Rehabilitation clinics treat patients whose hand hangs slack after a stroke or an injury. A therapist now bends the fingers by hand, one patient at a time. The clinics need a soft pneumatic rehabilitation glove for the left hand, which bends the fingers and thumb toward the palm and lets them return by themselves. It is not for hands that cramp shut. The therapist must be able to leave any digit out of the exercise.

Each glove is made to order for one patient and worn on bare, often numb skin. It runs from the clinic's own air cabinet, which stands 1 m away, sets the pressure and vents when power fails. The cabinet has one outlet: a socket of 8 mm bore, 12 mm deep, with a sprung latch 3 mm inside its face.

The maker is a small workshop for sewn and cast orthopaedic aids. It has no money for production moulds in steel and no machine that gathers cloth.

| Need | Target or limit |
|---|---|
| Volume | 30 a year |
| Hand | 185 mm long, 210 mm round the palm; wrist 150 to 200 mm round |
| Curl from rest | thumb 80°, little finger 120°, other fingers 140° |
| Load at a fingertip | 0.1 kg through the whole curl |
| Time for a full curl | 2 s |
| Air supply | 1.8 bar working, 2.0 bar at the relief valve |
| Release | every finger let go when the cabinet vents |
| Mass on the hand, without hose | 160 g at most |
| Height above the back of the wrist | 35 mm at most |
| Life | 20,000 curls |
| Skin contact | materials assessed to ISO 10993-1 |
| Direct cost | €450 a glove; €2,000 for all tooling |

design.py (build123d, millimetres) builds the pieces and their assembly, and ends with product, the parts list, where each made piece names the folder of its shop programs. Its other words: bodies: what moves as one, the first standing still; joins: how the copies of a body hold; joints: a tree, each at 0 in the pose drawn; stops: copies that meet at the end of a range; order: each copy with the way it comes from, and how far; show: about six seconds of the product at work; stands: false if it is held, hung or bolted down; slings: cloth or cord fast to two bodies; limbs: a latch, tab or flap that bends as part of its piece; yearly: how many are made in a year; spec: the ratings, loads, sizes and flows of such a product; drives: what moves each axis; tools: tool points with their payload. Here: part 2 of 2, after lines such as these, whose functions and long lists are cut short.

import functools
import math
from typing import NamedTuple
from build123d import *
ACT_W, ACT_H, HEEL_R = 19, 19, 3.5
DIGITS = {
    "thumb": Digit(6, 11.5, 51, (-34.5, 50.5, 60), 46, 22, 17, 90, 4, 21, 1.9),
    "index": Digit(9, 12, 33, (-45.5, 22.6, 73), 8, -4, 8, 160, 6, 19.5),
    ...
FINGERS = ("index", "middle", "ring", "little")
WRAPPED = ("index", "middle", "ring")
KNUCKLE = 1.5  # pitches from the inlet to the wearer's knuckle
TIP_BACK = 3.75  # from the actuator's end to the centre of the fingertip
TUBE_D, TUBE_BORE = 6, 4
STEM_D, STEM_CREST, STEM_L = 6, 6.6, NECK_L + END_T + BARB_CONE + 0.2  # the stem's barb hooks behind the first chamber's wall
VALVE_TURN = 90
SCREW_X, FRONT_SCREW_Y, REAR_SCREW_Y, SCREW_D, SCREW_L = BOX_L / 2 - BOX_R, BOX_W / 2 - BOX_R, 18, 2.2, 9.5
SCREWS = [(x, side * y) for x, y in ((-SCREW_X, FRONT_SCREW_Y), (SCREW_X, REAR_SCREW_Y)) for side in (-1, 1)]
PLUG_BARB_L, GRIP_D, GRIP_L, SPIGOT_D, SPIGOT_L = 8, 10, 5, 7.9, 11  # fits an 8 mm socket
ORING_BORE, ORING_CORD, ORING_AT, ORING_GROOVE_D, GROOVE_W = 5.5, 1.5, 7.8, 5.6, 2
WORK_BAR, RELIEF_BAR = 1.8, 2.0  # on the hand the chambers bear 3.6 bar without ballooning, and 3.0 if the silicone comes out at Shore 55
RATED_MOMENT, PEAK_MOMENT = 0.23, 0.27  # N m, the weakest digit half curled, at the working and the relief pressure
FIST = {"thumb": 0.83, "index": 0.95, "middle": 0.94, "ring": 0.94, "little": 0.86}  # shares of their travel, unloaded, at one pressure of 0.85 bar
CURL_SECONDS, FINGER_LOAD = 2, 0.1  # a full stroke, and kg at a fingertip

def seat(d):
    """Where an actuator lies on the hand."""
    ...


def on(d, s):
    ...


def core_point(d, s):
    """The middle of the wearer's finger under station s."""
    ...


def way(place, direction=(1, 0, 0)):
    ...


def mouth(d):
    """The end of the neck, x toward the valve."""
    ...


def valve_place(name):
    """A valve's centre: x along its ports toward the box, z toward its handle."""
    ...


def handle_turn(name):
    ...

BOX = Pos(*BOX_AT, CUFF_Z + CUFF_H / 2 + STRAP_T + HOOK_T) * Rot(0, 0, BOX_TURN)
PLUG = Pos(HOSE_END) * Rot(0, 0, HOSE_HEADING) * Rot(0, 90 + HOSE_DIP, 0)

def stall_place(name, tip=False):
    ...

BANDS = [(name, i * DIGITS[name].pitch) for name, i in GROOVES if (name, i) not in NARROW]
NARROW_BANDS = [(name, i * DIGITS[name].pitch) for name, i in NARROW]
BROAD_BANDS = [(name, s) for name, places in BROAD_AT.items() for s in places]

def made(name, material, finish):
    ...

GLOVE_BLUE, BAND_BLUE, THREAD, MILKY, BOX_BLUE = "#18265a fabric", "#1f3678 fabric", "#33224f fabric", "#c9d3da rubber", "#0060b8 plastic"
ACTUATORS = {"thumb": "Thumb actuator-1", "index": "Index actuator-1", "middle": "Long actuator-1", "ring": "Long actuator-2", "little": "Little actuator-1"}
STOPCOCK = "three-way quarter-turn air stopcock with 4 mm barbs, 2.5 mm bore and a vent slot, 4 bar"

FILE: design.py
pieces = {
    "Valve body": {"bought": STOPCOCK, "material": "PP", "finish": "#e4e6e8 plastic"},
    "Valve plug": {"bought": STOPCOCK, "material": "acetal (POM)", "finish": "white plastic"},
    "Neck tie": {"bought": "cable tie 2.5 x 100, natural nylon", "material": "PA6", "finish": "#d5dfe8 plastic", "flexible": True},
    "Tube tie": {"bought": "cable tie 2.5 x 100, black nylon", "material": "PA6", "finish": "black plastic", "flexible": True},
    "Box screw": {"bought": f"TAPPING {SCREW_D}x{SCREW_L}"},
    "O-ring": {"bought": f"ORING {ORING_BORE}x{ORING_CORD}"},
}
for piece in ["Hose", *(f"{name.title()} {kind}" for name in DIGITS for kind in ("tube", "feed"))]:
    pieces[piece] = {"bought": f"soft polyurethane air tube {TUBE_D} x {TUBE_BORE}, 6 bar, cut to length", "material": "TPE", "finish": "black rubber", "tube": TUBE_D}
for name in (*DIGITS, "web"):
    pieces[f"{name.title()} seam"] = {"bought": "polyester sewing thread, overlock stitch", "material": "fabric", "finish": THREAD}
for names, material, finish in [
    (["Glove back", "Glove palm", "Cuff", "Wrist strap", "Hook patch"], "fabric", GLOVE_BLUE),
    ([f"{name.title()} {kind}" for name in DIGITS for kind in ("sleeve", "pocket", "stay")], "fabric", GLOVE_BLUE),
    (["Band", "Narrow band", "Broad band", "Tip wrap"], "fabric", BAND_BLUE),
    (["Thumb actuator", "Index actuator", "Long actuator", "Little actuator", "Nose"], "silicone", MILKY),
    (["Anchor"], "fabric", "#c9d3da fabric"),
    (["Box base", "Box cover"], "PETG", BOX_BLUE),
    (["Inlet fitting", "Distributor"], "resin", "#1c7fd6 plastic"),
    (["Inlet collar"], "resin", "#8fb8e0 plastic"),
    (["Hose plug"], "acetal (POM)", "black plastic"),
]:
    for piece in names:
        pieces.update(made(piece, material, finish))

# What lies on each digit, as (copy, distance from the inlet)
straps = {name: [] for name in DIGITS}
for piece, places in (("Band", BANDS), ("Narrow band", NARROW_BANDS), ("Broad band", BROAD_BANDS), ("Tip wrap", [(name, DIGITS[name].length) for name in WRAPPED])):
    for number, (name, s) in enumerate(places, 1):
        straps[name].append((f"{piece}-{number}", s))
straps = {name: sorted(row, key=lambda strap: strap[1]) for name, row in straps.items()}

bodies = {"hand": ["Glove back-1"]}
joints, limbs, slings, stops, drives, tools, flows = [], [], [], [], [], [], []
joins = [
    ["Glove back-1", "Glove palm-1", "sew"], ["Cuff-1", "Glove back-1", "sew"], ["Cuff-1", "Glove palm-1", "sew"], ["Web seam-1", "Glove back-1", "sew"],
    ["Wrist strap-1", "Cuff-1", "sew"], ["Hook patch-1", "Wrist strap-1", "sew"], ["Hook patch-2", "Box base-1", "glue"],
    ["Hook patch-2", "Wrist strap-1", "glue"],
    ["Hose-1", "Distributor-1", "press"], ["Hose-1", "Hose plug-1", "press"],
]
for n, (name, d) in enumerate(DIGITS.items(), 1):
    title, muscle, across = name.title(), ACTUATORS[name], tuple(way(seat(d), (0, 1, 0)))
    tip, root, seam, end = f"{title} pocket-1", f"{title} sleeve-1", f"{title} seam-1", f"Nose-{n}"
    stays, anchors = [f"{title} stay-{k}" for k in (1, 2)], [f"Anchor-{2 * n - 1}", f"Anchor-{2 * n}"]
    near = [copy for copy, s in straps[name] if KNUCKLE * d.pitch < s <= d.joint * d.pitch]
    far = [copy for copy, s in straps[name] if s > d.joint * d.pitch]
    knuckle, joint = (tuple((on(d, k * d.pitch) * Pos(0, 0, d.joint_z)).position) for k in (KNUCKLE, d.joint))
    curl = d.travel / 2

    # One soft axis a digit, with no hinge: it curls evenly through its whole travel, about its stays and the wearer's joints.
    # The curl is gathered at the knuckle and the joint, half at each
    bodies[name] = [muscle, root, *stays, *near]
    joints.append({"name": name, "type": "hinge", "on": "hand", "moves": name, "at": knuckle, "axis": across, "range": [0, curl], "flexes": muscle})
    limbs.append({"name": f"{name} tip", "of": muscle, "box": [[0, -ACT_W, -d.length], [2 * d.length, ACT_W, 2 * ACT_H]], "at": joint, "axis": across, "range": [0, curl], "with": [tip, seam, end, anchors[1], *far]})
    slings += [[root, "hand", name], [tip, name, f"{name} tip"], [near[-1], name, f"{name} tip"], *([copy, "hand", f"{name} tip"] for copy in stays)]
    slings += [[panel, "hand", name] for panel in ("Glove back-1", "Glove palm-1")]  # they fold over the knuckle and in the palm's crease
    joins += [[tip, root, "sew"], [seam, tip, "sew"], [anchors[0], "Glove back-1", "sew"], *([muscle, insert, "overmould"] for insert in (*anchors, end))]
    joins += [[copy, other, "sew"] for copy in stays for other in (root, tip, *anchors, *["Glove back-1"] * (name in FINGERS))]
    drives.append({"joint": name, "by": [f"Inlet fitting-{n}", muscle], "rated": RATED_MOMENT, "peak": PEAK_MOMENT, "speed": curl / CURL_SECONDS, "brake": False})
    tools.append({"on": muscle, "at": tuple(core_point(d, d.length - TIP_BACK)), "payload_kg": FINGER_LOAD})  # the wearer's fingertip

    joins += [[root, "Glove back-1", "sew"], [root, "Glove palm-1", "sew"]]
    for copy, s in straps[name]:
        cloth = tip if copy in far else "Glove back-1" if copy not in near else None
        joins += [[copy, other, "sew"] for other in (*stays, cloth) if other]
        joins += [[copy, muscle, "tie"]] if s < d.length else []
    joins += [
        [f"Inlet fitting-{n}", muscle, "press"], [f"Inlet collar-{n}", f"Inlet fitting-{n}", "glue"], [f"Neck tie-{n}", muscle, "tie"],
        [f"{title} tube-1", f"Inlet fitting-{n}", "press"], [f"Tube tie-{n}", f"{title} tube-1", "tie"], [f"{title} tube-1", f"Valve body-{n}", "press"],
        [f"{title} feed-1", f"Valve body-{n}", "press"], [f"{title} feed-1", "Distributor-1", "press"],
    ]

    valve, opened = f"{name} valve", -handle_turn(name)
    pair = [f"Valve plug-{n}", f"Valve body-{n}"]
    bodies[valve] = pair[:1]
    joints.append({"name": valve, "type": "hinge", "on": "hand", "moves": valve, "at": tuple(valve_place(name).position), "axis": tuple(way(valve_place(name), (0, 0, 1))), "range": [opened, opened + VALVE_TURN], "holds_by": pair})
    stops += [{"joint": valve, "at": at, "between": pair} for at in (opened, opened + VALVE_TURN)]
    flows.append({"of": "air", "bar": WORK_BAR, "in": tuple((PLUG * Pos(0, 0, GRIP_L + SPIGOT_L - 1)).position), "out": tuple((on(d, d.length - d.pitch / 2) * Pos(0, 0, ACT_H / 2)).position), "open": {valve: opened}, "shut": {valve: opened + VALVE_TURN}, "bore": 2})


def put(copies, direction, travel):
    return {"put": copies if isinstance(copies, list) else [copies], "from": tuple(direction), "travel": travel}


UP, DOWN = (0, 0, 1), (0, 0, -1)
order = [{"put": ["Glove palm-1"]}, put("Glove back-1", UP, 40), put("Cuff-1", (1, 0, 0), 20), {"put": ["Wrist strap-1"], "in_place": "wound"}, put("Hook patch-1", (1, 0, 0), 45)]
for name, d in DIGITS.items():
    order += [put(f"{name.title()} sleeve-1", (-1, 0, 0) if name in FINGERS else (0, 1, 0), 20), put(f"{name.title()} pocket-1", way(stall_place(name, True)), 20)]
order += [{"put": [f"{name.title()} seam-1"], "in_place": "threaded"} for name in (*DIGITS, "web")]
for name, d in DIGITS.items():
    order += [put(f"{name.title()} stay-{k}", way(seat(d), UP), 30) for k in (1, 2)]
for n, (name, d) in enumerate(DIGITS.items(), 1):
    back = way(mouth(d))
    casting = [{"put": [f"Anchor-{2 * n - 1}", f"Anchor-{2 * n}", f"Nose-{n}"]}, put(ACTUATORS[name], way(seat(d), UP), 20)]
    # The actuator is laid on its digit first. Its anchors, and then the bands and the wrap, are stitched to the stays by hand, below the silicone
    order += [{"group": f"{name} casting", "steps": casting}, put(f"@{name} casting", way(seat(d), UP), 30)]
    order += [put(copy, way(on(d, s), UP), 30) for copy, s in straps[name]]
    order += [put(f"Inlet collar-{n}", back, 6), put(f"Inlet fitting-{n}", back, STEM_L + 2), {"put": [f"Neck tie-{n}"], "in_place": "tied"}]
order += [
    {"group": "hose", "steps": [{"put": ["Hose plug-1"]}, put("O-ring-1", way(PLUG, UP), 10), put("Hose-1", way(PLUG, DOWN), 15)]},
    {"group": "air line", "steps": [{"put": ["Distributor-1"]}, *(put(f"{name.title()} feed-1", -way(BOX), 15) for name in DIGITS), put("@hose", way(BOX), 15)]},
    {"group": "box", "steps": [
        {"put": ["Box base-1"]}, put("@air line", UP, 30), put("Box cover-1", UP, 30), put([f"Box screw-{n + 1}" for n in range(len(SCREWS))], DOWN, 20),
        put("Hook patch-2", DOWN, 10),
        *(put([f"Valve body-{n}", f"Valve plug-{n}"], -way(valve_place(name)), 8) for n, name in enumerate(DIGITS, 1)),
    ]},
    put("@box", (0.5, -0.3, 1), 45),
]
for n, name in enumerate(DIGITS, 1):
    order += [{"put": [f"{name.title()} tube-1"], "in_place": "threaded"}, {"put": [f"Tube tie-{n}"], "in_place": "tied"}]


def fist(names, share=1):
    """Joint values with these digits curled by the one pressure that they all get, or by a share of that curl."""
    return {axis["name"]: share * FIST[name] * axis["range"][1] for name in names for axis in joints + limbs if axis["name"] in (name, f"{name} tip")}


product = {
    "name": "Soft pneumatic rehabilitation glove",
    "yearly": 30,
    "stands": False,
    "pieces": pieces,
    "bodies": bodies,
    "joins": joins,
    "joints": joints,
    "limbs": limbs,
    "slings": slings,
    "stops": stops,
    "drives": drives,
    "tools": tools,
    "order": order,
    "show": [
        {"move": fist(DIGITS), "seconds": CURL_SECONDS},
        {"move": fist(DIGITS, 0), "seconds": 1.5},
        {"move": {f"{name} valve": VALVE_TURN - handle_turn(name) for name in ("middle", "ring", "little")}, "seconds": 0.7},
        {"move": fist(["thumb", "index"]), "seconds": CURL_SECONDS},
        {"move": fist(DIGITS, 0), "seconds": 1.5},
    ],
    "spec": {
        "grams": 160,
        "flows": flows,
        "loads": [{"in": copy, "bar": RELIEF_BAR} for copy in ("Distributor-1", *ACTUATORS.values())],
    },
}
